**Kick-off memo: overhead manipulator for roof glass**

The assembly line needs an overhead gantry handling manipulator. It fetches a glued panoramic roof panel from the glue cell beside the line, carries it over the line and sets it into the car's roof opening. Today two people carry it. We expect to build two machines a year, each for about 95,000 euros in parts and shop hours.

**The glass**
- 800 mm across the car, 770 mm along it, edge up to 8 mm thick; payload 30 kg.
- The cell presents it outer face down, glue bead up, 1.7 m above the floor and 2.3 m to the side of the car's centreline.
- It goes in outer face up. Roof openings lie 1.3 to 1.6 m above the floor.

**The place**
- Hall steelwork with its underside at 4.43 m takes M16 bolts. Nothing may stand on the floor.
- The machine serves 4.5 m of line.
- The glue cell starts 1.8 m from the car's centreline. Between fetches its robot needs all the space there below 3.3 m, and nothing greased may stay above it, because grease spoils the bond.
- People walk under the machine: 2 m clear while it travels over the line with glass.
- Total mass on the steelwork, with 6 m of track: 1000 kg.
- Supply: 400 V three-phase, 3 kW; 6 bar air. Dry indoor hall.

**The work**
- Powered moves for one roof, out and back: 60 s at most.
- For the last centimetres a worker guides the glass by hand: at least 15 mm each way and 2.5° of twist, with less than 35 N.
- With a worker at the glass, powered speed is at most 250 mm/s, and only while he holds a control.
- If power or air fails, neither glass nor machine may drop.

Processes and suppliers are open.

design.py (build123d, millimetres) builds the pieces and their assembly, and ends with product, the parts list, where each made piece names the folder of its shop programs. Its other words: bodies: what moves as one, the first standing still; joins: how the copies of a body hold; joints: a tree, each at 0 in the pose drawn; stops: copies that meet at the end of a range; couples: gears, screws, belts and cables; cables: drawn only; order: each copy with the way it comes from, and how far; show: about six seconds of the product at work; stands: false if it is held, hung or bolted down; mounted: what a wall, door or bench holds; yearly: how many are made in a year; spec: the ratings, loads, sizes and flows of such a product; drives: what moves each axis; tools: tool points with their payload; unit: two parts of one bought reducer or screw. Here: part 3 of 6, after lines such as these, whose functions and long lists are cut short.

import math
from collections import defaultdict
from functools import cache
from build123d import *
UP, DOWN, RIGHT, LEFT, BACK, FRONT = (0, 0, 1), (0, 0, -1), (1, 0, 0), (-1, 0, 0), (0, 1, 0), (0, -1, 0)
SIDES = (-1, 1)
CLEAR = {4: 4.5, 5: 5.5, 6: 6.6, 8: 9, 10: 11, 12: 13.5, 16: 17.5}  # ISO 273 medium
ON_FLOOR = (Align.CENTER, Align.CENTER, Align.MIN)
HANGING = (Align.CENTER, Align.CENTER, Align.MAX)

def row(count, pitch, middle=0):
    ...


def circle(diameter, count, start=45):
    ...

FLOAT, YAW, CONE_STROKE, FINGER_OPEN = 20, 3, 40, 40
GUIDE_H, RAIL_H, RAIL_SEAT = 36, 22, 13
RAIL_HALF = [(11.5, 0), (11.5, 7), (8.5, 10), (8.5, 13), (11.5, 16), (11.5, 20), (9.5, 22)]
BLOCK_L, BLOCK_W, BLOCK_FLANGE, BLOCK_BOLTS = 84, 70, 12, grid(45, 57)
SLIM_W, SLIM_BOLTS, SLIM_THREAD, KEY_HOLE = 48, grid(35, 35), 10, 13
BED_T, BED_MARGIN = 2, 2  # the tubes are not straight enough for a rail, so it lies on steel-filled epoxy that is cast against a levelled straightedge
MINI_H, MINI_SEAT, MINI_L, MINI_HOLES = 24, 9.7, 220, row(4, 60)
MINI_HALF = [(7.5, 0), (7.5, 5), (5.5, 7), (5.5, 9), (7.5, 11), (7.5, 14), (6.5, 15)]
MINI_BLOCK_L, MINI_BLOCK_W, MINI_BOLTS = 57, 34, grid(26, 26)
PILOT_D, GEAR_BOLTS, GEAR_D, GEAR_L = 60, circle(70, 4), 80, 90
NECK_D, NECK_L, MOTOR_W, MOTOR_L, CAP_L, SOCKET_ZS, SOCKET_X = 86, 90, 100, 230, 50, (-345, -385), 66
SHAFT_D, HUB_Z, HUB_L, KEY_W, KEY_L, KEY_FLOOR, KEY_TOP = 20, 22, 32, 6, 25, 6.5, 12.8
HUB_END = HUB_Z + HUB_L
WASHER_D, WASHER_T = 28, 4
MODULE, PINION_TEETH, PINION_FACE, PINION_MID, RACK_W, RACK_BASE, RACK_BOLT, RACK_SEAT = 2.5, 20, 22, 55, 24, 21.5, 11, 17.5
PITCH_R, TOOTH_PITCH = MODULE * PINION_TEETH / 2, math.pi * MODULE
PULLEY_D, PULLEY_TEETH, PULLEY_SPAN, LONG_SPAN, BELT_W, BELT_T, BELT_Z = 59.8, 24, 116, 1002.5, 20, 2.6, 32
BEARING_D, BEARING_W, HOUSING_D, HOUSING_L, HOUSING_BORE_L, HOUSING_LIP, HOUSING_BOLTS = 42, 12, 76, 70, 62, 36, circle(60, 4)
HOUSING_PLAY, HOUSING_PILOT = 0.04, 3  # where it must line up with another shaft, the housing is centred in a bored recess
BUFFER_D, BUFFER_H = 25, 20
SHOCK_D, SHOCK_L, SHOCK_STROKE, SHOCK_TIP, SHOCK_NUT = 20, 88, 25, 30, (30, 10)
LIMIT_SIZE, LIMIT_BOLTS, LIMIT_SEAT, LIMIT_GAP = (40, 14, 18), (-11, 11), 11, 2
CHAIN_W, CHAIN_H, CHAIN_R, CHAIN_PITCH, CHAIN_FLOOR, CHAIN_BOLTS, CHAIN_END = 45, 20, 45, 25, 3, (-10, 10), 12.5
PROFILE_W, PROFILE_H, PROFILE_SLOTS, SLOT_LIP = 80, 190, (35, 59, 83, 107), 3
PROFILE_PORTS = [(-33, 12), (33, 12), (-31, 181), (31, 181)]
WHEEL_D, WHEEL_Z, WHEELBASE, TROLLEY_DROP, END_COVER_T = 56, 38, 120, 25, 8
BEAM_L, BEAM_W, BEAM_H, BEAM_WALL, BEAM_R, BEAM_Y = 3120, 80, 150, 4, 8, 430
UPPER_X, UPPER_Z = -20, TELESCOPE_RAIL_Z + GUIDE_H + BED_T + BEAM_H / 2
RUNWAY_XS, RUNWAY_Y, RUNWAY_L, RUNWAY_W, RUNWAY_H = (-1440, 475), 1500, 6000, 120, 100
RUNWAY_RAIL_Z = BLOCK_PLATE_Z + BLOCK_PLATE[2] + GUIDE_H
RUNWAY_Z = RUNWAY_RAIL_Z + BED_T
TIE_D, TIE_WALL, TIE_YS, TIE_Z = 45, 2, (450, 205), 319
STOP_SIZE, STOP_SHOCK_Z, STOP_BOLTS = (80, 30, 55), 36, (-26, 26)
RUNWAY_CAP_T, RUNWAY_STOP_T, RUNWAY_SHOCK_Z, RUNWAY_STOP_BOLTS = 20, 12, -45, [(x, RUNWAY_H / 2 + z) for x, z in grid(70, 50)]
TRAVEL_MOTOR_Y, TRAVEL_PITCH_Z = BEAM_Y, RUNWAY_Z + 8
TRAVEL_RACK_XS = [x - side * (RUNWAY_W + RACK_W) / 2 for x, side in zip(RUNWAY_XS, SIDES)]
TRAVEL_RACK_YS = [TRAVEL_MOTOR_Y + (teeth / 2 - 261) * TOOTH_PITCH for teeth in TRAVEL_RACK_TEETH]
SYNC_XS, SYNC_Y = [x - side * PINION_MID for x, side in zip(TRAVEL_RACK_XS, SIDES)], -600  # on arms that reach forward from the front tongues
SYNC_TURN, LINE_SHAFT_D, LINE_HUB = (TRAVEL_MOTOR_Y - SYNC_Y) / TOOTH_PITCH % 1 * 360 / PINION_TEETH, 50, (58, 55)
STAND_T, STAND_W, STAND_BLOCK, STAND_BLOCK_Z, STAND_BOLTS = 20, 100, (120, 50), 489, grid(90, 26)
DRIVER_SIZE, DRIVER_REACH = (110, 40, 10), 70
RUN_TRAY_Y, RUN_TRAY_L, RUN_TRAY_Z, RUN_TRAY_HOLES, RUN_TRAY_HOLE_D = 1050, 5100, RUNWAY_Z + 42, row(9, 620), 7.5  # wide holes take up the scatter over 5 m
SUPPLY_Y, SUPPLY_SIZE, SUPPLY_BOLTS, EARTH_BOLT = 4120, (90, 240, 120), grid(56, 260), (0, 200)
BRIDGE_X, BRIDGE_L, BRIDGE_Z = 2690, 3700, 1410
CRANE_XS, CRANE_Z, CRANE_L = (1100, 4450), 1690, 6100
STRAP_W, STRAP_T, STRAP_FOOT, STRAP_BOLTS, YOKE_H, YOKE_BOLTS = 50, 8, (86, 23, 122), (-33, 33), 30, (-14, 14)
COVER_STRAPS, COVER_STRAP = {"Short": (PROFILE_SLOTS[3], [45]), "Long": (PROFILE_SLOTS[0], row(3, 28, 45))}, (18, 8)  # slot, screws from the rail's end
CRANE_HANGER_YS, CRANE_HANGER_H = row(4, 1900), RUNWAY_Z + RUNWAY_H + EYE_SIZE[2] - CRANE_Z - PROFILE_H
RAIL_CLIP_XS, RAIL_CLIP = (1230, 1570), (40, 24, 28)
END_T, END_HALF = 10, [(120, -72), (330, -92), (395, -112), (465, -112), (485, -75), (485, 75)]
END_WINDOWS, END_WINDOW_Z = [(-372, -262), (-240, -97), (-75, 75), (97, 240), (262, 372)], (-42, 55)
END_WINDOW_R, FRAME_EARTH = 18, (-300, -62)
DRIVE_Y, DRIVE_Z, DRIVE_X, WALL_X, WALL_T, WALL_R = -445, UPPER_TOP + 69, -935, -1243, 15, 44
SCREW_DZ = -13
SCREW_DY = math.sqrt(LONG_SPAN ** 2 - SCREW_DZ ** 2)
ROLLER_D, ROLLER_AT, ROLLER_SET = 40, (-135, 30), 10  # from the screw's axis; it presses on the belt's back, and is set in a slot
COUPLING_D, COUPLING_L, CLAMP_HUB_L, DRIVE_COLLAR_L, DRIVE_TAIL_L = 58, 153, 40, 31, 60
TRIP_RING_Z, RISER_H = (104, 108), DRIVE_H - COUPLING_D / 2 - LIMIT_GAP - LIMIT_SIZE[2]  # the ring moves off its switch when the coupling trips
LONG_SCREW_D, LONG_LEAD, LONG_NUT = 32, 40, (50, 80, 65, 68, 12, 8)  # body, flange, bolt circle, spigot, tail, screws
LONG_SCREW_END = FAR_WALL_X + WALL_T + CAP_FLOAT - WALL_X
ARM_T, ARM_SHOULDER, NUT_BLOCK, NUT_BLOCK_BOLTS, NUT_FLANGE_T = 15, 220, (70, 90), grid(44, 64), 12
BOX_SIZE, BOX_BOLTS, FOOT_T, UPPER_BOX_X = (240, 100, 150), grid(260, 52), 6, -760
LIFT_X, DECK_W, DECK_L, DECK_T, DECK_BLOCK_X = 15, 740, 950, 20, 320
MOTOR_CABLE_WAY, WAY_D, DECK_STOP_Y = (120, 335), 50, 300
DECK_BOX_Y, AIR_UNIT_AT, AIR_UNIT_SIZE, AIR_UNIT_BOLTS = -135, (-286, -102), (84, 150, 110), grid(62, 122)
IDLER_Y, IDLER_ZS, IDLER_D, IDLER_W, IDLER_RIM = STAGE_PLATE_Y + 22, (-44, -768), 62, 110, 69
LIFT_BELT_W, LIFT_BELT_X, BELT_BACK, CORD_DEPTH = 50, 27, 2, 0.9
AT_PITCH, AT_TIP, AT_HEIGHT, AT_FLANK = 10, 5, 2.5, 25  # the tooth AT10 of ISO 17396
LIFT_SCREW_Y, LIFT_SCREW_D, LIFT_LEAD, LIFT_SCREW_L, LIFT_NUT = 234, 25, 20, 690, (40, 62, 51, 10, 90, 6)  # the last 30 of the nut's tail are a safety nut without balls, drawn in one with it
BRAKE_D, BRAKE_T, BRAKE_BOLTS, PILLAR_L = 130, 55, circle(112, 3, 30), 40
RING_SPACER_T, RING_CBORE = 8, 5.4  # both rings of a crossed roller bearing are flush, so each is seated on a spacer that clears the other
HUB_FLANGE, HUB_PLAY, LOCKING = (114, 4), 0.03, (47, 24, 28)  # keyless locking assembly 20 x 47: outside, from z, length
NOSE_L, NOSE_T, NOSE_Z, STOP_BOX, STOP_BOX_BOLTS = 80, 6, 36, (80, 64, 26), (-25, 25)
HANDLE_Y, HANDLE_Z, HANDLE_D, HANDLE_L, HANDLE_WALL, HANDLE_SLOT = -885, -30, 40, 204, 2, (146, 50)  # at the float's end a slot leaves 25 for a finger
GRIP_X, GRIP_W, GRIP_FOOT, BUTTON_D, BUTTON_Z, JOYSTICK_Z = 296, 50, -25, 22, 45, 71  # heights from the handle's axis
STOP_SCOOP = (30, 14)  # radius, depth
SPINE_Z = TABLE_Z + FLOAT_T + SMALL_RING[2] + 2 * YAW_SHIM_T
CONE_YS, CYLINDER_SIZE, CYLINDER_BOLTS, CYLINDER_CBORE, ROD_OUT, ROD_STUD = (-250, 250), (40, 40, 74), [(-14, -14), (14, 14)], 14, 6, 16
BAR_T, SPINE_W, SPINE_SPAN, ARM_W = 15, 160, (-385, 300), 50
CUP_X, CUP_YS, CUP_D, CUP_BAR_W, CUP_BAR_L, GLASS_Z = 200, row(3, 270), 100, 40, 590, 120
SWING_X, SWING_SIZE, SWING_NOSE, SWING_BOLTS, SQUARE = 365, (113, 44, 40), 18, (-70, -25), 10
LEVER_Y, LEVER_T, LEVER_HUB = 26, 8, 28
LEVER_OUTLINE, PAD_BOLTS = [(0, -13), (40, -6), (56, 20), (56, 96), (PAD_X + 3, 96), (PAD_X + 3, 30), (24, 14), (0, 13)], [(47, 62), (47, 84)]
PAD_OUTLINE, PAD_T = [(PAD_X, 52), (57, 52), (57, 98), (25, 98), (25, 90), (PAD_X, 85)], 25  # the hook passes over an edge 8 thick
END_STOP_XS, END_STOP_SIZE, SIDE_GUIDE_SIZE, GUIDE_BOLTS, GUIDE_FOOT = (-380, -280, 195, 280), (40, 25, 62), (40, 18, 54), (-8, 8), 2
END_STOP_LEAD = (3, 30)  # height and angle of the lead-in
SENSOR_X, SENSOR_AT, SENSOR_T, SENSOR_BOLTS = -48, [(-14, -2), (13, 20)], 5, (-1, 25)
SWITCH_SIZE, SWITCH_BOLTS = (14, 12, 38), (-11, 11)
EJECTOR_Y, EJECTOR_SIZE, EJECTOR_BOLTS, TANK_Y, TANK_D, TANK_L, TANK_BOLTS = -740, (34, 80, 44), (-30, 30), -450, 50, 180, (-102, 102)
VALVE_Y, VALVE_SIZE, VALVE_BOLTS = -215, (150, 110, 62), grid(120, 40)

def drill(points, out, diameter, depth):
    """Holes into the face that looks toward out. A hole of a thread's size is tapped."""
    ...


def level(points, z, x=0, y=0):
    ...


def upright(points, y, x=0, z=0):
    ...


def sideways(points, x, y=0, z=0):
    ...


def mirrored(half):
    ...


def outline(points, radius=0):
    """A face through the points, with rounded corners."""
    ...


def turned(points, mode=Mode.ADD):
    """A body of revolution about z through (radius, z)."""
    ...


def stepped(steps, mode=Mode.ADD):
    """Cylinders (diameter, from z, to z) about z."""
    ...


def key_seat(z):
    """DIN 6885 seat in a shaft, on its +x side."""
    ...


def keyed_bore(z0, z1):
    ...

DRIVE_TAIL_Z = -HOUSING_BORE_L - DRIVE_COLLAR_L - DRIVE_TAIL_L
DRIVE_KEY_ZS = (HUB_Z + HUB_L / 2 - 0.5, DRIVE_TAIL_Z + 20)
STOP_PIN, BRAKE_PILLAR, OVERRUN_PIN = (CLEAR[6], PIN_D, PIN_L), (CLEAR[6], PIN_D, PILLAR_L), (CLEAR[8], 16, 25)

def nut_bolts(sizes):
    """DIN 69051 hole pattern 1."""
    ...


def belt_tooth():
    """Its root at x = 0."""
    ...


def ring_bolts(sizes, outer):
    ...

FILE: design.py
def make_finger_pad():
    with BuildPart() as pad:
        extrude(Plane.XZ * outline(PAD_OUTLINE, 3.5), PAD_T, dir=BACK)
        drill(upright(PAD_BOLTS, 0), FRONT, CLEAR[5], PAD_T)
        drill(upright(PAD_BOLTS, PAD_T), BACK, 10, PAD_CBORE)
    return pad.part


PAD_CBORE = 7


def glass_guide(size, lead=None):
    """An acetal block on a face at y = 0, its screws about the origin."""
    width, thickness, height = size
    low = -BAR_T / 2 - GUIDE_FOOT
    top = [(0, low + height - lead[0]), (-lead[0] * math.tan(math.radians(lead[1])), low + height)] if lead else [(0, low + height)]
    with BuildPart() as block:
        extrude(Plane.YZ * outline([(-thickness, low), (0, low), *top, (-thickness, low + height)], 1), width / 2, both=True)
        drill([(x, 0, 0) for x in GUIDE_BOLTS], BACK, CLEAR[6], thickness)
    return block.part


def make_end_stop():
    return glass_guide(END_STOP_SIZE, END_STOP_LEAD)


def make_side_guide():
    return glass_guide(SIDE_GUIDE_SIZE)


def make_sensor_holder():
    (x0, z0), (x1, z1) = SENSOR_AT
    with BuildPart() as plate:
        extrude(Plane.XZ * outline([(x0 - 12, z0 - 24), (x1 + 18, z0 - 24), (x1 + 18, z0 + 20), (x1 + 12, z0 + 26), (x1 + 12, z1 + 24), (x1 - 12, z1 + 24), (x1 - 12, z0 + 24), (x0 - 12, z0 + 24)], 4), SENSOR_T)
        drill([(x, 0, 0) for x in SENSOR_BOLTS], BACK, CLEAR[4], SENSOR_T)
        drill([(x, 0, z + u) for x, z in SENSOR_AT for u in SWITCH_BOLTS], BACK, 4, SENSOR_T)
    return plate.part


# ================================================================ bought parts, to their catalogue sizes
WASHERS = {"Lock washer M5": (5.3, 10, 1), "Washer M6": (6.4, 12, 1.6), "Washer M10": (10.5, 20, 2), "Wide washer M5": (5.3, 15, 1.2), "Wide washer M6": (6.4, 18, 1.6)}
SCREW_HEADS = {4: (7, 3), 5: (8.5, 4), 6: (10, 5), 8: (13, 6), 10: (16, 8), 12: (18, 10)}  # head, key


def hexagon(across):
    return outline(circle(across / math.cos(math.pi / 6), 6, 0))


def hex_socket(across, top, depth):
    extrude(Plane.XY.offset(top - depth) * hexagon(across), depth, mode=Mode.SUBTRACT)


@cache
def cap_screw(size, length):
    head, key = SCREW_HEADS[size]
    with BuildPart() as screw:
        stepped([(head, 0, size), (size, -length, 0)])
        hex_socket(key, size, size * 0.55)
    return screw.part


def sunk_screw(length):
    with BuildPart() as screw:
        turned([(0, 0), (4.48, 0), (2, -2.48), (2, -length), (0, -length)])
        hex_socket(2.5, 0, 1.7)
    return screw.part


def hex_nut(size, across, height):
    with BuildPart() as nut:
        extrude(hexagon(across), height)
        stepped([(size, 0, height)], Mode.SUBTRACT)
    return nut.part


def make_lock_nut():
    with BuildPart() as nut:
        extrude(hexagon(10), 5.2)
        stepped([(9.4, 5.2, 7)])
        stepped([(6, 0, 7)], Mode.SUBTRACT)
    return nut.part


def grommet(wall):
    hole, bore = WAY_D / 2, WAY_D / 2 - 5
    with BuildPart() as part:
        turned([(bore, -2), (hole + 2, -2), (hole + 2, 0), (hole, 0), (hole, wall), (hole + 2, wall), (hole + 2, wall + 2), (bore, wall + 2)])
    return part.part


def make_edge_trim():
    """Round the end plate's front window."""
    (y0, y1), (z0, z1) = END_WINDOWS[0], END_WINDOW_Z
    with BuildPart() as trim:
        for grow, half, mode in ((0, END_T / 2, Mode.ADD), (-2, END_T / 2, Mode.SUBTRACT)):
            with BuildSketch(Plane.YZ):
                with Locations(((y0 + y1) / 2, (z0 + z1) / 2)):
                    RectangleRounded(y1 - y0 + 2 * grow, z1 - z0 + 2 * grow, END_WINDOW_R + grow)
            extrude(amount=half, both=True, mode=mode)
        for side in SIDES:
            with BuildSketch(Plane.YZ.offset(side * END_T / 2)):
                with Locations(((y0 + y1) / 2, (z0 + z1) / 2)):
                    RectangleRounded(y1 - y0 + 8, z1 - z0 + 8, END_WINDOW_R + 4)
                    RectangleRounded(y1 - y0 - 4, z1 - z0 - 4, END_WINDOW_R - 2, mode=Mode.SUBTRACT)
            extrude(amount=side * 1.5)
    return trim.part


def washer(bore, outside, thickness):
    with BuildPart() as part:
        stepped([(outside, 0, thickness)])
        stepped([(bore, 0, thickness)], Mode.SUBTRACT)
    return part.part


def make_key():
    with BuildPart() as key:
        with BuildSketch(Plane.YZ.offset(KEY_FLOOR)):
            SlotOverall(KEY_L, KEY_W, rotation=90)
        extrude(amount=KEY_W)
    return key.part


def make_buffer():
    with BuildPart() as buffer:
        stepped([(BUFFER_D, 0, BUFFER_H), (8, -10, 0)])
        fillet(edges().sort_by(Axis.Z)[-1], 3)
    return buffer.part


def make_shock_absorber():
    with BuildPart() as shock:
        stepped([(SHOCK_D, -SHOCK_L, 0), (6, 0, SHOCK_STROKE), (14, SHOCK_STROKE, SHOCK_TIP)])
    return shock.part


def make_limit_switch():
    with BuildPart() as switch:
        Box(*LIMIT_SIZE, align=ON_FLOOR)
        with Locations(*[(x, 0, LIMIT_SIZE[2]) for x in LIMIT_BOLTS]):
            CounterBoreHole(CLEAR[4] / 2, 4, LIMIT_SIZE[2] - LIMIT_SEAT)
    return switch.part


def bed(length, width, holes):
    """Under a rail or over a block, whose face lies at z = 0."""
    with BuildPart() as part:
        Box(length, width, BED_T, align=HANGING)
        drill(level(holes, 0), UP, CLEAR[6], BED_T)
    return part.part


def rail_bed(length, holes):
    return bed(length, 2 * (RAIL_HALF[0][0] + BED_MARGIN), [(x, 0) for x in holes])


def rail(length, holes, half=RAIL_HALF, size=6, seat=RAIL_SEAT):
    top = half[-1][1]
    with BuildPart() as part:
        extrude(Plane.YZ * outline(mirrored(half)), length / 2, both=True)
        drill([(x, 0, top) for x in holes], UP, SCREW_HEADS[size][0] + 1, top - seat)
        drill([(x, 0, seat) for x in holes], UP, CLEAR[size], seat)
    return part.part


def raceway(half, length):
    extrude(Plane.YZ * outline(mirrored([(y + 0.04, z + 0.04 * (k >= len(half) - 2)) for k, (y, z) in enumerate(half)])), length / 2, both=True, mode=Mode.SUBTRACT)


def guide_block(bolt):
    """In its rail's coordinates; bolt: tapped M8, or clear for M6 from below."""
    with BuildPart() as block:
        with Locations((0, 0, GUIDE_H)):
            Box(62, BLOCK_W, BLOCK_FLANGE, align=HANGING)
        with Locations((0, 0, GUIDE_H - 1)):
            Box(BLOCK_L, 45, GUIDE_H - 6.5, align=HANGING)
        raceway(RAIL_HALF, BLOCK_L)
        drill(level(BLOCK_BOLTS, GUIDE_H), UP, bolt, BLOCK_FLANGE)
    return block.part


def make_slim_block():
    with BuildPart() as block:
        with Locations((0, 0, GUIDE_H)):
            Box(62, SLIM_W, GUIDE_H - 5.5, align=HANGING)
        with Locations((0, 0, GUIDE_H - 1)):
            Box(BLOCK_L, 45, GUIDE_H - 7, align=HANGING)
        raceway(RAIL_HALF, BLOCK_L)
        drill(level(SLIM_BOLTS, GUIDE_H), UP, 6, SLIM_THREAD)
    return block.part


def make_float_block():
    with BuildPart() as block:
        with Locations((0, 0, MINI_H)):
            Box(40, MINI_BLOCK_W, MINI_H - 4.5, align=HANGING)
        with Locations((0, 0, MINI_H - 1)):
            Box(MINI_BLOCK_L, MINI_BLOCK_W - 1, MINI_H - 5.5, align=HANGING)
        raceway(MINI_HALF, MINI_BLOCK_L)
        drill(level(MINI_BOLTS, MINI_H), UP, 4, 8)
    return block.part


def rack(teeth, holes):
    """Along x, the pitch line at z = 0, a gap in the middle."""
    flank, half = math.tan(math.radians(20)), teeth * TOOTH_PITCH / 2
    tip, root = TOOTH_PITCH / 4 - MODULE * flank, TOOTH_PITCH / 4 + 1.25 * MODULE * flank
    tooth = [(-root, -1.25 * MODULE), (-tip, MODULE), (tip, MODULE), (root, -1.25 * MODULE)]
    points = [(x + u, z) for x in row(teeth, TOOTH_PITCH) for u, z in tooth]
    with BuildPart() as part:
        extrude(Plane.XZ.offset(-RACK_W / 2) * outline([(-half, -RACK_BASE), (-half, -1.25 * MODULE), *points, (half, -1.25 * MODULE), (half, -RACK_BASE)]), RACK_W, clean=False)
        with Locations(*[Plane(origin=(x, -RACK_W / 2, -RACK_BOLT), z_dir=FRONT) for x in holes]):
            CounterBoreHole(CLEAR[6] / 2, 5.5, RACK_W - RACK_SEAT, RACK_W)
    return part.part


def make_pinion():
    base, backlash = PITCH_R * math.cos(math.radians(20)), 0.2

    def half_angle(radius):
        involute = [math.tan(a) - a for a in (math.acos(base / PITCH_R), math.acos(min(base / radius, 1)))]
        return (TOOTH_PITCH / 2 - backlash) / (2 * PITCH_R) + involute[0] - involute[1]

    radii = [PITCH_R - 1.25 * MODULE, *(base + (PITCH_R + MODULE - base) * k / 5 for k in range(6))]
    flanks = [(r, -half_angle(r)) for r in radii] + [(r, half_angle(r)) for r in radii[::-1]]
    points = [(r * math.cos(a + math.tau * k / PINION_TEETH), r * math.sin(a + math.tau * k / PINION_TEETH)) for k in range(PINION_TEETH) for r, a in flanks]
    with BuildPart() as pinion:
        extrude(Plane.XY.offset(PINION_MID) * outline(points), PINION_FACE / 2, both=True)
        stepped([(40, HUB_Z, PINION_MID - PINION_FACE / 2)])
        stepped([(WASHER_D + 2, HUB_END, PINION_MID + PINION_FACE / 2)], Mode.SUBTRACT)
        keyed_bore(HUB_Z, HUB_END)
    return pinion.part


def make_pulley():
    with BuildPart() as pulley:
        with BuildSketch(Plane.XY.offset(BELT_Z - 0.5)):
            Circle(PULLEY_D / 2)
            with PolarLocations(PULLEY_D / 2 - 0.8, PULLEY_TEETH):
                Circle(2.6, mode=Mode.SUBTRACT)
        extrude(amount=BELT_W + 1)
        stepped([(36, HUB_Z, BELT_Z - 2), (PULLEY_D + 7, BELT_Z - 2, BELT_Z - 0.5), (PULLEY_D + 7, BELT_Z + BELT_W + 0.5, HUB_END)])
        keyed_bore(HUB_Z, HUB_END)
    return pulley.part


def belt(span, diameter, thickness, width):
    """Round two wheels on the x axis, the first at the origin; its teeth are left off."""
    with BuildPart() as loop:
        with BuildSketch():
            with Locations((span / 2, 0)):
                SlotCenterToCenter(span, diameter + 2 * thickness)
                SlotCenterToCenter(span, diameter, mode=Mode.SUBTRACT)
        extrude(amount=width / 2, both=True)
    return loop.part


def make_lift_belt():
    """Its teeth, which run on the plain idlers, are drawn only there."""
    span, root = IDLER_ZS[0] - IDLER_ZS[1], IDLER_D / 2 + AT_HEIGHT
    step = math.degrees(AT_PITCH / (root + CORD_DEPTH))
    with BuildPart() as loop:
        with BuildSketch():
            with Locations((span / 2, 0)):
                SlotCenterToCenter(span, 2 * (root + BELT_BACK))
                SlotCenterToCenter(span, 2 * root, mode=Mode.SUBTRACT)
            for x, middle in ((0, 180), (span, 0)):
                with Locations(*[Pos(x, 0) * Rot(0, 0, angle) * Pos(root, 0) * Rot(0, 0, 180) for angle in row(9, step, middle)]):
                    add(belt_tooth())
        extrude(amount=LIFT_BELT_W / 2, both=True)
    return loop.part


def belt_face(wheels, grow):
    """Inside a belt that runs anticlockwise round the wheels (centre, radius); one with a negative radius lies on its back."""
    strands = []
    for (a, ra), (b, rb) in zip(wheels, wheels[1:] + wheels[:1]):
        out = (b - a).normalized().rotate(Axis.Z, -math.degrees(math.acos((ra - rb) / (b - a).length)))
        strands.append((a + out * (ra + grow), b + out * (rb + grow)))
    arcs = [Edge.make_tangent_arc(end, end - start, onward) for (start, end), (onward, _) in zip(strands, strands[1:] + strands[:1])]
    return Face(Wire([Edge.make_line(*strand) for strand in strands] + arcs))


def make_telescope_belt():
    """About the ball screw's axis, x along the line and y up; its teeth are left off."""
    wheels = [(Vector(0, 0), PULLEY_D / 2), (Vector(*ROLLER_AT), -ROLLER_D / 2 - BELT_T), (Vector(-SCREW_DY, -SCREW_DZ), PULLEY_D / 2)]
    with BuildPart() as loop:
        extrude(belt_face(wheels, BELT_T), BELT_W / 2, both=True)
        extrude(belt_face(wheels, 0), BELT_W / 2, both=True, mode=Mode.SUBTRACT)
    return loop.part


ROLLER_Z = (BELT_Z - 3, BELT_Z + BELT_W + 3)


def make_roller_stud():
    """In the ball screw's coordinates."""
    face = WALL_T - HOUSING_PILOT
    with BuildPart() as stud:
        stepped([(10, -HOUSING_PILOT - 14, face), (22, face, ROLLER_Z[0] - 0.05), (14.96, ROLLER_Z[0] - 0.05, ROLLER_Z[1] + 0.05), (22, ROLLER_Z[1] + 0.05, ROLLER_Z[1] + 5)])
        hex_socket(8, ROLLER_Z[1] + 5, 5)
    return stud.part


def make_tension_roller():
    with BuildPart() as roller:
        stepped([(ROLLER_D, *ROLLER_Z)])
        stepped([(15, *ROLLER_Z)], Mode.SUBTRACT)
    return roller.part

def make_line_shaft():
    """Between the tails of two drive shafts, in the left one's coordinates; its clamp screws are left off."""
    span, (hub, length), grip = SYNC_XS[1] - SYNC_XS[0], LINE_HUB, DRIVE_TAIL_L - 20
    near, far = DRIVE_TAIL_Z + grip, -span - DRIVE_TAIL_Z - grip
    with BuildPart() as shaft:
        stepped([(hub, near - length, near), (LINE_SHAFT_D, far + length, near - length), (hub, far, far + length)])
        keyed_bore(near - grip - 2, near)
        keyed_bore(far, far + grip + 2)
    return shaft.part


def make_locking_assembly():
    """Its cones and screws are drawn as one ring."""
    outside, start, length = LOCKING
    with BuildPart() as ring:
        stepped([(outside, start, start + length)])
        stepped([(SHAFT_D - 0.02, start, start + length)], Mode.SUBTRACT)
        with Locations(*level(circle((outside + SHAFT_D) / 2, 6), start + length)):
            Cylinder(5, 6, align=ON_FLOOR)
    return ring.part


MOTOR_FRONT = -GEAR_L - NECK_L
MOTOR_REAR = MOTOR_FRONT - MOTOR_L
STATOR_Z = (MOTOR_FRONT - 160, MOTOR_FRONT - 25)


@cache
def make_motor_housing():
    with BuildPart() as housing:
        stepped([(NECK_D - 14, -GEAR_L - 32, -GEAR_L), (NECK_D, MOTOR_FRONT, -GEAR_L - 32)])
        with BuildSketch(Plane.XY.offset(MOTOR_FRONT)):
            Rectangle(MOTOR_W, MOTOR_W)
            chamfer(vertices(), 14)
        extrude(amount=-MOTOR_L)
        with BuildSketch(Plane.XY.offset(MOTOR_FRONT + 2), Plane.XY.offset(-GEAR_L - 40)):
            RectangleRounded(NECK_D + 4, NECK_D + 4, 12)
        extrude(amount=-10)
        with BuildSketch(Plane.XY.offset(MOTOR_REAR)):
            RectangleRounded(MOTOR_W - 10, MOTOR_W - 10, 16)
        extrude(amount=-CAP_L)
        chamfer(faces().sort_by(Axis.Z)[0].edges(), 4)
        with Locations(*[Plane(origin=(MOTOR_W / 2 - 1, 0, z), z_dir=RIGHT) for z in SOCKET_ZS]):  # M23 sockets: power, encoder
            Cylinder(13, SOCKET_X - MOTOR_W / 2 + 1, align=ON_FLOOR)
        stepped([(19.1, MOTOR_REAR - 40, -GEAR_L), (84, STATOR_Z[0], STATOR_Z[1]), (72, MOTOR_REAR + 12, MOTOR_REAR + 50), (56, MOTOR_REAR - 42, MOTOR_REAR - 8),
                 (56, MOTOR_FRONT + 10, -GEAR_L - 12)], Mode.SUBTRACT)
    return housing.part


@cache
def make_motor_stator():
    with BuildPart() as stator:
        stepped([(84, *STATOR_Z)])
        stepped([(57, *STATOR_Z)], Mode.SUBTRACT)
    return stator.part


@cache
def make_motor_rotor():
    """Sun wheel, clamp, magnets, brake disc and encoder disc on one shaft."""
    with BuildPart() as rotor:
        stepped([(19, MOTOR_REAR - 36, -70), (40, -74.95, -60.5), (44, MOTOR_FRONT + 25, -GEAR_L - 12.05), (55, STATOR_Z[0] + 12, STATOR_Z[1] - 12),
                 (68, MOTOR_REAR + 28, MOTOR_REAR + 34), (44, MOTOR_REAR - 26, MOTOR_REAR - 23)])
    return rotor.part


@cache
def make_gear_case():
    with BuildPart() as case:
        stepped([(GEAR_D, -GEAR_L, 0), (PILOT_D - 0.04, 0, 3)])
        chamfer(edges().sort_by(Axis.Z)[0], 3)
        stepped([(25.1, -20, 3), (62, -60.1, -20), (50, -75, -60.1), (19.1, -GEAR_L, -75)], Mode.SUBTRACT)
        drill(level(GEAR_BOLTS, 0), UP, 6, 16)
    return case.part


def shaft_end(top, keys):
    """Key seats and the M8 hole of a driven shaft."""
    drill([(0, 0, top)], UP, 8, 20)
    for z in keys:
        key_seat(z)


KEY_Z = DRIVE_KEY_ZS[0]


@cache
def make_gear_output(keyed=True):
    with BuildPart() as output:
        stepped([(60, -60.05, -20.05), (25, -20.05, HUB_Z), (SHAFT_D - 0.02, HUB_Z, HUB_END - 1)])
        if keyed:
            shaft_end(HUB_END - 1, [KEY_Z])
    return output.part


def make_telescope_screw():
    with BuildPart() as screw:
        stepped([(SHAFT_D, -HOUSING_BORE_L, HUB_END - 1), (LONG_SCREW_D, -LONG_SCREW_END, -HOUSING_BORE_L), (SHAFT_D, -LONG_SCREW_END - BEARING_W - 4, -LONG_SCREW_END)])
        shaft_end(HUB_END - 1, [KEY_Z])
        clip = -LONG_SCREW_END - BEARING_W
        turned([(CLIP_BORE / 2, clip), (SHAFT_D, clip), (SHAFT_D, clip - CLIP_T - 0.1), (CLIP_BORE / 2, clip - CLIP_T - 0.1)], Mode.SUBTRACT)
    return screw.part


CLIP_BORE, CLIP_T = 19, 1.2  # DIN 471, shaft 20


def make_circlip():
    with BuildPart() as clip:
        with BuildSketch():
            Circle(12.3)
            Circle(CLIP_BORE / 2, mode=Mode.SUBTRACT)
            Rectangle(SHAFT_D, 3, align=(Align.MIN, Align.CENTER), mode=Mode.SUBTRACT)
        extrude(amount=CLIP_T)
    return clip.part


def make_lift_screw():
    with BuildPart() as screw:
        stepped([(SHAFT_D, -HOUSING_BORE_L, HUB_END + HUB_L - 1), (LIFT_SCREW_D, -HOUSING_BORE_L - LIFT_SCREW_L, -HOUSING_BORE_L)])
        shaft_end(HUB_END + HUB_L - 1, [KEY_Z, KEY_Z + HUB_L])
    return screw.part


def ball_nut(screw, sizes):
    """DIN 69051 flange nut; the flange seats on z = 0."""
    body, flange, _, spigot, tail, size = sizes
    with BuildPart() as nut:
        stepped([(body - 0.04, -spigot, tail), (flange, 0, NUT_FLANGE_T)])
        stepped([(screw + 0.1, -spigot, tail)], Mode.SUBTRACT)
        drill(level(nut_bolts(sizes), NUT_FLANGE_T), UP, CLEAR[size], NUT_FLANGE_T)
    return nut.part


def bearing_ring(bore, outside, width, shoulder, outer):
    """One ring of a ball bearing; the balls are drawn as a ridge of the outer ring."""
    r, middle = shoulder / 2, width / 2
    with BuildPart() as part:
        if outer:
            lip = outside / 2 - 2.5
            turned([(lip, 0), (outside / 2, 0), (outside / 2, width), (lip, width), (lip, width - 0.4), (r + 0.04, width - 0.4), (r + 0.04, middle + 2), (r - 0.96, middle), (r + 0.04, middle - 2), (r + 0.04, 0.4), (lip, 0.4)])
        else:
            turned([(bore / 2, 0), (r, 0), (r, middle - 2), (r - 1, middle), (r, middle + 2), (r, width), (bore / 2, width)])
    return part.part


def roller_ring(sizes, outer):
    """One ring of a crossed roller bearing: the outer seats on z = 0, the inner on the far face."""
    bore, outside, width = sizes[:3]
    r, middle = (sizes[3] + sizes[4]) / 4 - 2, width / 2
    with BuildPart() as part:
        if outer:
            turned([(r + 0.04, 0), (outside / 2, 0), (outside / 2, width), (r + 0.04, width), (r + 0.04, middle + 3), (r - 2.96, middle), (r + 0.04, middle - 3)])
            drill(level(ring_bolts(sizes, True), width), UP, CLEAR[5], width)
            drill(level(ring_bolts(sizes, True), width), UP, 9.5, RING_CBORE)
        else:
            turned([(bore / 2, 0), (r, 0), (r, middle - 3), (r - 3, middle), (r, middle + 3), (r, width), (bore / 2, width)])
            drill(level(ring_bolts(sizes, False), width), UP, 5, width)
    return part.part


def make_coupling():
    """In the gearmotor's coordinates."""
    end = HUB_Z + COUPLING_L
    with BuildPart() as coupling:
        turned([(0, HUB_Z), (COUPLING_D / 2, HUB_Z), (COUPLING_D / 2, 85), (24, 100), (24, TRIP_RING_Z[1]), (27, TRIP_RING_Z[1]), (27, end), (0, end)])
        keyed_bore(HUB_Z, HUB_END + 2)
        keyed_bore(end - DRIVE_TAIL_L + CLAMP_HUB_L - 2, end)
    return coupling.part


def make_trip_ring():
    with BuildPart() as ring:
        stepped([(COUPLING_D, *TRIP_RING_Z)])
        stepped([(48, *TRIP_RING_Z)], Mode.SUBTRACT)
    return ring.part


def make_coupling_hub():
    z0 = HUB_Z + COUPLING_L
    with BuildPart() as hub:
        stepped([(COUPLING_D, z0, z0 + CLAMP_HUB_L)])
        chamfer(edges().filter_by(GeomType.CIRCLE), 3)
        keyed_bore(z0, z0 + CLAMP_HUB_L)
    return hub.part


BRAKE_Z = DECK_T + PILLAR_L


def make_brake_stator():
    with BuildPart() as stator:
        stepped([(BRAKE_D, BRAKE_Z, BRAKE_Z + BRAKE_T)])
        stepped([(40, BRAKE_Z, BRAKE_Z + BRAKE_T), (94, BRAKE_Z + 5, BRAKE_Z + 12)], Mode.SUBTRACT)
        drill(level(BRAKE_BOLTS, BRAKE_Z + BRAKE_T), UP, CLEAR[6], BRAKE_T)
    return stator.part


def make_brake_rotor():
    with BuildPart() as rotor:
        stepped([(36, HUB_END, HUB_END + HUB_L), (90, BRAKE_Z + 5.2, BRAKE_Z + 11.8)])
        keyed_bore(HUB_END, HUB_END + HUB_L)
    return rotor.part


def crane_rail(length):
    """Along x; a track below for the trolleys, four slots a side and one on top."""
    half = PROFILE_W / 2
    side = [(28.5, 72), (28.5, 10), (10, 10), (10, 0), (half - 2, 0), (half, 2)]
    for z in PROFILE_SLOTS:
        side += [(half, z - 4.2), (half - SLOT_LIP, z - 4.2), (half - SLOT_LIP, z - 8), (half - 9, z - 8), (half - 9, z + 8), (half - SLOT_LIP, z + 8), (half - SLOT_LIP, z + 4.2), (half, z + 4.2)]
    side += [(half, PROFILE_H - 4), (half - 4, PROFILE_H), (6, PROFILE_H), (6, PROFILE_H - 5), (12, PROFILE_H - 5), (12, PROFILE_H - 13)]
    with BuildPart() as part:
        with BuildSketch(Plane.YZ):
            add(outline(mirrored(side)))
            add(outline(mirrored([(28.5, 75), (28.5, 118), (half - 2.5, 121), (half - 2.5, 174)])), mode=Mode.SUBTRACT)
        extrude(amount=length / 2, both=True)
        for out in (LEFT, RIGHT):
            drill(sideways(PROFILE_PORTS, out[0] * length / 2), out, 6, 20)
    return part.part


def make_rail_cover():
    with BuildPart() as cover:
        with BuildSketch(Plane.YZ):
            RectangleRounded(PROFILE_W + 4, PROFILE_H, 4, align=(Align.CENTER, Align.MIN))
        extrude(amount=END_COVER_T)
        drill(sideways(PROFILE_PORTS, 0), LEFT, CLEAR[6], END_COVER_T)
    return cover.part


def cover_strap(holes):
    """It lies on the rail's side at y = 0, from the end cover along a slot."""
    width, thickness = COVER_STRAP
    with BuildPart() as strap:
        Box(holes[-1] + 11, thickness, width, align=(Align.MIN, Align.MAX, Align.CENTER))
        drill([(x, 0, 0) for x in holes], BACK, CLEAR[8], thickness)
    return strap.part


SLOT_HEAD = [(11.8, -12.5), (11.8, -5), (5.8, -5), (5.8, 0)]  # fits the crane rail's top slot


def make_rail_clip():
    length, width, height = RAIL_CLIP
    front = -PROFILE_W / 2
    with BuildPart() as clip:
        extrude(Plane.YZ * outline(SLOT_HEAD + [(14, 0), (14, 6), (front + width, 6), (front + width, height), (front, height), (front, 0)] + [(-y, z) for y, z in SLOT_HEAD[::-1]]), length / 2, both=True)
        drill([(length / 2, front + width / 2, height - width / 2)], RIGHT, 14, length)
    return clip.part


def make_crane_hanger():
    """A head in the rail's top slot, an M16 rod and a plate for the hall's steelwork; z from the rail's top."""
    with BuildPart() as part:
        extrude(Plane.YZ * outline(mirrored(SLOT_HEAD + [(30, 0), (30, 14)])), 40, both=True)
        stepped([(16, 14, CRANE_HANGER_H - 10), (28, 14, 28), (28, CRANE_HANGER_H - 24, CRANE_HANGER_H - 10)])
        with Locations((0, 0, CRANE_HANGER_H)):
            Box(100, 140, 10, align=HANGING)
    return part.part


def make_trolley_body():
    with BuildPart() as body:
        extrude(Plane.XZ * outline(mirrored([(30, -14), (95, 14), (95, 62)]), 6), 8, both=True)
        stepped([(30, -TROLLEY_DROP, -8), (16, -TROLLEY_DROP - YOKE_H - 20, -TROLLEY_DROP)])
        drill([(side * WHEELBASE / 2, 8, WHEEL_Z) for side in SIDES], BACK, 12.1, 16)
    return body.part


def make_trolley_wheels():
    with BuildPart() as wheels:
        stepped([(12, -26, 26), (22, 8.1, 11), (22, -11, -8.1), (WHEEL_D, 11, 26), (WHEEL_D, -26, -11)])
    return wheels.part


def make_slot_nut():
    """z = 0 under the slot's lips."""
    with BuildPart() as nut:
        Box(22, 15.6, 5.8, align=HANGING)
        Box(22, 8, 2.5, align=ON_FLOOR)
        drill([(0, 0, 2.5)], UP, 8, 8.3)
    return nut.part


def chain_links(count):
    """A straight run of cable chain along x. The first link is open, and is screwed down at the origin."""
    with BuildPart() as run:
        with BuildSketch(Plane.YZ.offset(-CHAIN_END)):
            Rectangle(CHAIN_W, CHAIN_H, align=(Align.CENTER, Align.MIN))
            with Locations((0, CHAIN_FLOOR)):
                Rectangle(CHAIN_W - 7, CHAIN_H, align=(Align.CENTER, Align.MIN), mode=Mode.SUBTRACT)
        extrude(amount=count * CHAIN_PITCH)
        if count > 1:
            links = [k * CHAIN_PITCH for k in range(1, count)]
            with Locations(*[(x - CHAIN_PITCH / 4, 0, 0) for x in links]):
                Box(CHAIN_PITCH / 2, CHAIN_W - 7, CHAIN_H, mode=Mode.SUBTRACT)
            with Locations(*[(x + CHAIN_PITCH / 4, 0, CHAIN_H - 0.5) for x in links]):
                Box(CHAIN_PITCH / 2 - 1, CHAIN_W - 4, CHAIN_FLOOR - 0.5, align=HANGING)
        with Locations(*[(0, y, CHAIN_FLOOR) for y in CHAIN_BOLTS]):
            CounterSinkHole(CLEAR[4] / 2, 4.5, CHAIN_FLOOR, 90)
    return run.part


def enclosure(size, bolts, screw, sockets):
    """A finned case on two feet, with its sockets (point, way)."""
    length, width, height = size
    with BuildPart() as case:
        with BuildSketch():
            RectangleRounded(length, width, 8)
        extrude(amount=height)
        Box(*(max(2 * abs(u) + 20, 0) for u in bolts[0]), FOOT_T, align=ON_FLOOR)
        with Locations(*[(0, y, height) for y in row(int(width / 14) - 1, 14)]):
            Box(length - 24, 6, 14, align=HANGING, mode=Mode.SUBTRACT)
        with Locations(*[Plane(origin=point, z_dir=way) for point, way in sockets]):
            Cylinder(10, SOCKET_L, align=ON_FLOOR)
        drill(level(bolts, FOOT_T), UP, CLEAR[screw], FOOT_T)
    return case.part


SOCKET_L, BOX_SOCKET_YS, BOX_SOCKET_ZS = 20, (-14, 14), (50, 85, 120)


def make_drive_box():
    return enclosure(BOX_SIZE, BOX_BOLTS, 6, [((out[0] * BOX_SIZE[0] / 2, y, z), out) for out in (LEFT, RIGHT) for y in BOX_SOCKET_YS for z in BOX_SOCKET_ZS])


def make_supply_box():
    return enclosure(SUPPLY_SIZE, SUPPLY_BOLTS, 5, [((x, out[1] * SUPPLY_SIZE[1] / 2, 70), out) for out in (FRONT, BACK) for x in row(3, 26)])


def make_air_unit():
    length, width, height = AIR_UNIT_SIZE
    with BuildPart() as part:
        Box(length, width, 20, align=ON_FLOOR)
        Box(50, width - 20, height - 40, align=ON_FLOOR)
        with Locations((0, -32, 0), (0, 32, 0)):  # filter and regulator
            Cylinder(21, height, align=ON_FLOOR)
        drill(level(AIR_UNIT_BOLTS, 0), DOWN, 6, 14)
    return part.part


def make_switch():
    """On a face at y = 0."""
    with BuildPart() as switch:
        with BuildSketch(Plane.XZ):
            SlotOverall(SWITCH_SIZE[2], SWITCH_SIZE[0], rotation=90)
        extrude(amount=SWITCH_SIZE[1])
        drill([(0, 0, z) for z in SWITCH_BOLTS], BACK, CLEAR[4], SWITCH_SIZE[1])
    return switch.part


def make_collar_half():
    """The two screws that draw the halves together are left off."""
    with BuildPart() as half:
        stepped([(66, 0, 18)])
        stepped([(TIE_D, 0, 18)], Mode.SUBTRACT)
        split(bisect_by=Plane.YZ.offset(0.3))
    return half.part


PISTON_Z, ROD_TOP = (-23, -13), ROD_OUT + CONE_STROKE


def make_cylinder():
    """It hangs from z = 0."""
    with BuildPart() as cylinder:
        with BuildSketch():
            RectangleRounded(*CYLINDER_SIZE[:2], 4)
        extrude(amount=-CYLINDER_SIZE[2])
        stepped([(25, PISTON_Z[0] - CONE_STROKE, PISTON_Z[1]), (10.1, PISTON_Z[1], 0)], Mode.SUBTRACT)
        drill(level(CYLINDER_BOLTS, 0), UP, CLEAR[5], CYLINDER_SIZE[2])
        drill(level(CYLINDER_BOLTS, -CYLINDER_SIZE[2]), DOWN, 9, CYLINDER_CBORE)
    return cylinder.part


def make_piston():
    with BuildPart() as piston:
        stepped([(24.9, *PISTON_Z), (10, PISTON_Z[1], ROD_TOP), (8, ROD_TOP, ROD_TOP + ROD_STUD)])
    return piston.part


def make_swing_clamp():
    """The shaft along y at the origin, the air cylinder toward -x."""
    length, width, height = SWING_SIZE
    with BuildPart() as body:
        with BuildSketch(Plane.XZ):
            with Locations((SWING_NOSE, 0)):
                Rectangle(length, height, align=(Align.MAX, Align.CENTER))
            fillet(vertices().group_by(Axis.X)[-1], 12)
        extrude(amount=width / 2, both=True)
        with Locations((-65, 0, -height / 2)):
            Box(50, width, 6, align=ON_FLOOR, mode=Mode.SUBTRACT)
        drill([(0, -width / 2, 0)], FRONT, 14.1, width - 6)
        drill([(0, -8, 0)], FRONT, 26, 16)
        drill([(x, 0, height / 2) for x in SWING_BOLTS], UP, 6, 14)
    return body.part


def make_swing_shaft():
    with BuildPart() as shaft:
        with Locations(Plane.XZ.offset(-14)):
            Cylinder(7, LEVER_Y + 14, align=ON_FLOOR)
        with Locations(Plane.XZ):
            Cylinder(12, 15.9)
        with Locations(Plane.XZ.offset(LEVER_Y)):
            Box(SQUARE, SQUARE, LEVER_T - 0.3, align=ON_FLOOR)
        drill([(0, 0.3 - LEVER_Y - LEVER_T, 0)], FRONT, 6, 14)
    return shaft.part


STEM_Z = (-30, GLASS_Z - SPINE_Z - 22)


def make_cup():
    """z from the underside of its bar."""
    lip, foot, r = GLASS_Z - SPINE_Z, STEM_Z[1], CUP_D / 2
    with BuildPart() as cup:
        turned([(2.5, foot), (14, foot), (16, foot + 6), (r - 12, lip - 8), (r, lip - 1), (r, lip), (r - 3, lip), (r - 14, lip - 4), (2.5, lip - 8)])
        with Locations((0, 0, lip - 1)):
            with PolarLocations(19, 6):  # the glass is drawn in 1 mm, onto these ribs
                Box(20, 4, 7, align=HANGING)
    return cup.part


def make_cup_stem():
    with BuildPart() as stem:
        stepped([(12, STEM_Z[0] + 12, STEM_Z[1]), (9.5, STEM_Z[0], STEM_Z[0] + 12)])
        stepped([(5, *STEM_Z)], Mode.SUBTRACT)
    return stem.part


def make_ejector():
    """On a face at x = 0, its gauge below."""
    with BuildPart() as ejector:
        Box(*EJECTOR_SIZE, align=(Align.MIN, Align.CENTER, Align.CENTER))
        with Locations((EJECTOR_SIZE[0] / 2 + 3, 0, -EJECTOR_SIZE[2] / 2)):
            Cylinder(16, 18, align=HANGING)
        drill([(EJECTOR_SIZE[0], y, 0) for y in EJECTOR_BOLTS], RIGHT, CLEAR[5], EJECTOR_SIZE[0])
    return ejector.part


def make_reservoir():
    with BuildPart() as tank:
        with Locations(Plane(origin=(TANK_D / 2 + 1, 0, 0), z_dir=BACK)):
            Cylinder(TANK_D / 2, TANK_L)
        fillet(edges().filter_by(GeomType.CIRCLE), 12)
        Box(4, 2 * TANK_BOLTS[1] + 16, 24, align=(Align.MIN, Align.CENTER, Align.CENTER))
        drill([(4, y, 0) for y in TANK_BOLTS], RIGHT, CLEAR[5], 4)
    return tank.part


def make_valve_island():
    length, width, height = VALVE_SIZE
    with BuildPart() as island:
        Box(length, width, 30, align=ON_FLOOR)
        with Locations(*[(x, 0, 0) for x in row(6, 17, -22)]):
            Box(15, width - 14, height - 10, align=ON_FLOOR)
        with Locations((length / 2 - 20, 0, 0)):  # fieldbus node and sensor inputs
            Box(40, width, height, align=ON_FLOOR)
        drill(level(VALVE_BOLTS, 0), DOWN, 5, 12)
    return island.part


def stop_scoop(mode):
    """The box's cover dips into the guard."""
    radius, depth = STOP_SCOOP
    with BuildSketch(mode=Mode.PRIVATE) as arc:
        with Locations((0, radius - depth - STOP_BOX[2])):
            Circle(radius)
        with Locations((0, -STOP_BOX[2])):
            Rectangle(2 * radius, depth, align=(Align.CENTER, Align.MAX), mode=Mode.INTERSECT)
    extrude(Plane.XZ * arc.sketch, STOP_BOX[1] / 2, both=True, mode=mode)


def make_stop_box():
    with BuildPart() as box:
        with BuildSketch():
            RectangleRounded(*STOP_BOX[:2], 6)
        extrude(amount=-STOP_BOX[2])
        stop_scoop(Mode.ADD)
        drill([(x, 0, 0) for x in STOP_BOX_BOLTS], UP, 5, 12)
    return box.part


def make_stop_guard():
    with BuildPart() as guard:
        with BuildSketch(Plane.XY.offset(-STOP_BOX[2])):
            RectangleRounded(*STOP_BOX[:2], 6)
        extrude(amount=-30)
        fillet(faces().sort_by(Axis.Z)[0].edges(), 4)
        stop_scoop(Mode.SUBTRACT)
    return guard.part


def make_stop_button():
    top = -STOP_BOX[2] - 30
    with BuildPart() as button:
        turned([(0, top), (14, top), (14, top - 10), (19, top - 12), (19, top - 36), (14, top - 41), (0, top - 42)])
    return button.part


PLUG_GRIP = 0.1  # a tube plug is this much wider than its tube's bore; its soft ribs are left off


def make_handle_plug():
    with BuildPart() as plug:
        stepped([(HANDLE_D, 0, 5), (HANDLE_D - 2 * HANDLE_WALL + PLUG_GRIP, -10, 0)])
        fillet(edges().sort_by(Axis.Z)[-1], 3)
    return plug.part


def make_box_plug():
    with BuildPart() as plug:
        with BuildSketch():
            RectangleRounded(GRIP_W, GRIP_W, 2 * HANDLE_WALL)
        extrude(amount=5)
        fillet(faces().sort_by(Axis.Z)[-1].edges(), 3)
        with BuildSketch():
            RectangleRounded(*[GRIP_W - 2 * HANDLE_WALL + PLUG_GRIP] * 2, HANDLE_WALL + 1)
        extrude(amount=-10)
    return plug.part


def make_enabling_button():
    with BuildPart() as button:
        stepped([(BUTTON_D, -25, 0), (29, 0, 6), (20, 6, 9)])
    return button.part


def make_joystick():
    with BuildPart() as joystick:
        stepped([(BUTTON_D, -25, 0), (28, 0, 3), (6, 3, 10), (16, 10, 16)])
    return joystick.part


# ================================================================ where each copy sits, in the order of assembly
PLACES, BODIES, JOINS = defaultdict(list), defaultdict(list), []


def at(point, z=UP, x=None):
    return Location(Plane(origin=point, z_dir=z, x_dir=x))


def spot(frame, point=(0, 0, 0)):
    return [round(v, 2) for v in (frame * Pos(*point)).position]


def heading(frame, way):
    return [round(b - a, 4) for a, b in zip(frame.position, (frame * Pos(*way)).position)]


def copies(name, body, places):
    places = places if isinstance(places, list) else [places]
    names = [f"{name}-{len(PLACES[name]) + k + 1}" for k in range(len(places))]
    PLACES[name] += places
    BODIES[body] += names
    return names


def put(name, body, places, way, travel=100, **joined):
    """One step. weld, glue, press or clamp names the copies that each new copy is joined to; a list of lists gives each its own."""
    names = copies(name, body, places)
    for kind, others in joined.items():
        for k, copy in enumerate(names):
            JOINS.extend([copy, other, kind] for other in (others[k] if isinstance(others[0], list) else others))
    return [{"put": names, "from": list(way), "travel": travel}]


def unit(parts, places, way, travel=100):
    """The parts (name, body) of one bought unit go in together."""
    return [{"put": [copy for name, body in parts for copy in copies(name, body, places)], "from": list(way), "travel": travel}]


def laid(name, body, places, how="threaded"):
    return [{"put": [copy], "in_place": how} for copy in copies(name, body, places)]


def screws(size, body, frames, points, out, kind="Screw", sunk=0, locked=False):
    """Heads on these points of each frame, sunk so far below free air."""
    ways = defaultdict(list)
    for frame in frames if isinstance(frames, list) else [frames]:
        ways[tuple(heading(frame, out))] += [frame * at(p, out) for p in points]
    return [step for way, places in ways.items() for step in put(f"{kind} {size}" + ", thread lock" * locked, body, places, way, int(size.split("x")[1]) + sunk + 2)]


def washer_screws(size, body, frames, points, out, kind="Screw", sunk=0, locked=False, wide=False):
    name = ("Wide washer " if wide else "Washer ") + size.split("x")[0]
    seats = [frame * at(p, out) for frame in (frames if isinstance(frames, list) else [frames]) for p in points]
    return [step for seat in seats for step in put(name, body, seat, heading(seat, UP), 10 + sunk)] + screws(size, body, seats, [(0, 0, WASHERS[name][2])], UP, kind, sunk, locked)


def earth_screw(body, frame, point, out):
    """On bare metal, with its lead's lug under the head."""
    seat = frame * at(point, out)
    return put("Lock washer M5", body, seat, heading(seat, UP), 10) + screws("M5x12", body, seat, [(0, 0, WASHERS["Lock washer M5"][2])], UP, "Earth screw")


def beam_nuts(frame, points, inward):
    """Lock nuts inside an upper beam, brought in through its open left end."""
    seats = [frame * at(p, inward) for p in points]
    return [step for seat in seats for step in by_way_of(put("Lock nut M6", "bridge", seat, LEFT), [25 * v for v in inward], (UPPER_X - BEAM_L / 2 - 20 - spot(seat)[0], 0, 0))]


def overrun_pins(body, frames):
    return put("Overrun pin", body, frames, heading(frames[0], UP), 30) + screws("M8x35", body, frames, [(0, 0, OVERRUN_PIN[2])], UP)


def group(name, steps, way, travel):
    return [{"group": name, "steps": steps}, {"put": ["@" + name], "from": list(way), "travel": travel}]


def by_way_of(steps, *moves):
    """The last of these steps comes in by several moves, listed from its place outward."""
    return steps[:-1] + [{"put": steps[-1]["put"], "path": [list(move) for move in moves]}]


def rail_screws(body, frames, holes, size="M6x25"):
    return screws(size, body, frames, [(x, 0, RAIL_SEAT) for x in holes], UP)


def block_screws(body, frames):
    return screws("M6x20", body, frames, level(BLOCK_BOLTS, GUIDE_H - BLOCK_FLANGE), DOWN)


def beds(name, body, frames, tubes, way):
    """The compound is spread on as a paste, and cures on its tube."""
    return put(name, body, frames, way, glue=[[tube] for tube in tubes])


def buffers(body, frames, point, out):
    return [step for frame in frames for step in put("Buffer", body, frame * at(point, out), heading(frame, out), 12)]


def shocks(body, frames, point, out, holder):
    """Screwed in from behind a holder so thick, and locked with a nut."""
    seats = [frame * at(point, out) for frame in frames]
    return [step for seat in seats for step in put("Shock absorber", body, seat, heading(seat, DOWN), holder + SHOCK_TIP + 2)
            + put("Thin nut M20", body, seat * at((0, 0, -holder), DOWN), heading(seat, DOWN), SHOCK_L - holder + 2)]


def limit_switches(body, frames, name="Limit switch"):
    return [step for frame in frames for step in put(name, body, frame, heading(frame, UP), 15) + screws("M4x20", body, frame, [(x, 0, LIMIT_SEAT) for x in LIMIT_BOLTS], UP, sunk=7)]


def stop_blocks(body, frames):
    """Each goes in with its shock absorber."""
    blocks = [group(f"stop {k + 1}", put("Stop block", body, frame, UP) + shocks(body, [frame], (0, STOP_SIZE[1] / 2, STOP_SHOCK_Z), BACK, STOP_SIZE[1]), heading(frame, BACK), 120) for k, frame in enumerate(frames)]
    return blocks[0] + blocks[1] + by_way_of(screws("M8x70", body, frames, [(x, 0, STOP_SIZE[2]) for x in STOP_BOLTS], UP), (0, 0, 72), (0, -250, 0), (0, 0, 1200))


def key(body, frame, z=KEY_Z):
    return put("Key", body, frame * Pos(0, 0, z), heading(frame, RIGHT), 8)


def end_screw(body, frame, z=HUB_END, sunk=0):
    return put("End washer", body, frame * Pos(0, 0, z), heading(frame, UP), 20 + sunk) + screws("M8x20", body, frame, [(0, 0, z + WASHER_T)], UP, sunk=sunk, locked=True)


def keyed(name, body, frame):
    return key(body, frame) + put(name, body, frame, heading(frame, UP), 50)


def gearmotor(kind, axis, body, frame):
    parts = [("motor", body), ("stator", body), ("gear case", body), ("rotor", f"{axis} rotor"), ("gear output", f"{axis} output")]
    return unit([(f"{kind} {part}", on) for part, on in parts], frame, heading(frame, DOWN), 60)


def gear_screws(body, frame, thickness):
    return screws("M6x30" if thickness > 15 else "M6x25", body, frame, level(GEAR_BOLTS, thickness), UP)


def pinion_drive(axis, body, frame):
    return gearmotor("Rack drive", axis, body, frame) + gear_screws(body, frame, STAND_T) + keyed("Pinion", f"{axis} output", frame) + end_screw(f"{axis} output", frame)


def bearing(body, shaft, frame, z, travel):
    return unit([("Spindle bearing outer ring", body), ("Spindle bearing inner ring", shaft)], frame * Pos(0, 0, z), heading(frame, UP), travel)


def spindle(body, shaft, frame, thickness, name=None):
    """A housing with its two bearings, screwed to a plate that is so thick before it."""
    inside = put("Bearing housing", body, frame, heading(frame, DOWN)) + bearing(body, shaft, frame, -HOUSING_BORE_L, 70) \
        + put("Bearing sleeve", shaft, frame * Pos(0, 0, BEARING_W - HOUSING_BORE_L), heading(frame, UP), 60) + bearing(body, shaft, frame, -BEARING_W, 20)
    return group(f"{name or shaft} bearings", inside, heading(frame, DOWN), 30) + washer_screws("M6x35" if thickness > 15 else "M6x25", body, frame, level(HOUSING_BOLTS, thickness), UP)


def spindle_pulley(shaft, frame):
    return put("Hub sleeve", shaft, frame, heading(frame, UP), 60) + keyed("Pulley", shaft, frame)


def chain(frame, runs, lower, upper, floor=None, run=None):
    """The links of a cable chain that never bend, screwed to the body under each run; the frame lies in the bend. A thin floor takes nuts."""
    low, high = (frame * Pos(CHAIN_END - length, 0, z - CHAIN_H / 2) for length, z in zip(runs, (-CHAIN_R, CHAIN_R)))
    heads, up = [(0, y, CHAIN_FLOOR) for y in CHAIN_BOLTS], heading(frame, UP)
    steps = put("Chain end link", lower, low, up, 30) + screws("M4x10", lower, low, heads, UP, "Sunk screw", locked=True)
    if floor:
        steps += put("Nut M4", lower, [low * at((0, y, -floor), DOWN) for y in CHAIN_BOLTS], heading(frame, DOWN), 8)
    return steps + (laid(run, upper, high) if run else put("Chain end link", upper, high, up, 30)) + screws("M4x10", upper, high, heads, UP, "Sunk screw", locked=True)


def driver(body, point, toward, *moves):
    frame = at(point, UP, toward)
    return by_way_of(put("Chain driver", body, frame, UP), (0, 0, 15), *moves) + screws("M8x25", body, frame, [(0, 0, DRIVER_SIZE[2])], UP, locked=True)


def switch(name, body, frames):
    return put(name, body, frames, heading(frames[0], FRONT), 15) + screws("M4x16", body, frames, [(0, -SWITCH_SIZE[1], z) for z in SWITCH_BOLTS], FRONT)


def rail_covers(body, middles, along, length):
    ends = [[Pos(*middle) * at([side * length / 2 * v for v in along], UP, [side * v for v in along]) for middle in middles] for side in SIDES]
    return [step for frames in ends for step in put("Rail cover", body, frames, heading(frames[0], RIGHT), 30) + screws("M6x20", body, frames, sideways(PROFILE_PORTS, END_COVER_T), RIGHT)]


def slot_nuts(seats):
    """Seats (x, y of the rail's side, its way out, z)."""
    return [step for x, y, out, z in sorted(seats) for step in put("Slot nut", "bridge", at((x, y - out * SLOT_LIP, z), (0, out, 0), RIGHT), RIGHT, round(BRIDGE_X + BRIDGE_L / 2 - x + 20))]


# ---------------------------------------------------------------- runways
RUNWAYS = [Pos(x, RUNWAY_Y, RUNWAY_Z) for x in RUNWAY_XS]
RUNWAY_RAILS = [at((x, RUNWAY_Y, RUNWAY_RAIL_Z), DOWN, BACK) for x in RUNWAY_XS]
TRAVEL_RACKS = [at((x, y, TRAVEL_PITCH_Z), DOWN, (0, side, 0)) for x, y, side in zip(TRAVEL_RACK_XS, TRAVEL_RACK_YS, SIDES)]
RACK_NAMES = ["Travel rack", "Right rack"]
RUNWAY_TUBES = ["Left runway-1", "Right runway-1"]
RUN_TRAY = at((RUNWAY_XS[0] + RUNWAY_W / 2, RUN_TRAY_Y, RUN_TRAY_Z), UP, FRONT)
SUPPLY = Pos(RUNWAY_XS[0], SUPPLY_Y, RUNWAY_Z + RUNWAY_H)
RUNWAY_ENDS = [[runway * at((0, side * RUNWAY_L / 2, 0), UP, (-side, 0, 0)) for runway in RUNWAYS] for side in SIDES]  # y inward
RUNWAY_STOPS = [[end * Pos(0, -RUNWAY_CAP_T, 0) for end in ends] for ends in RUNWAY_ENDS]
CRANE_MIDDLES = [(x, RUNWAY_Y, CRANE_Z) for x in CRANE_XS]
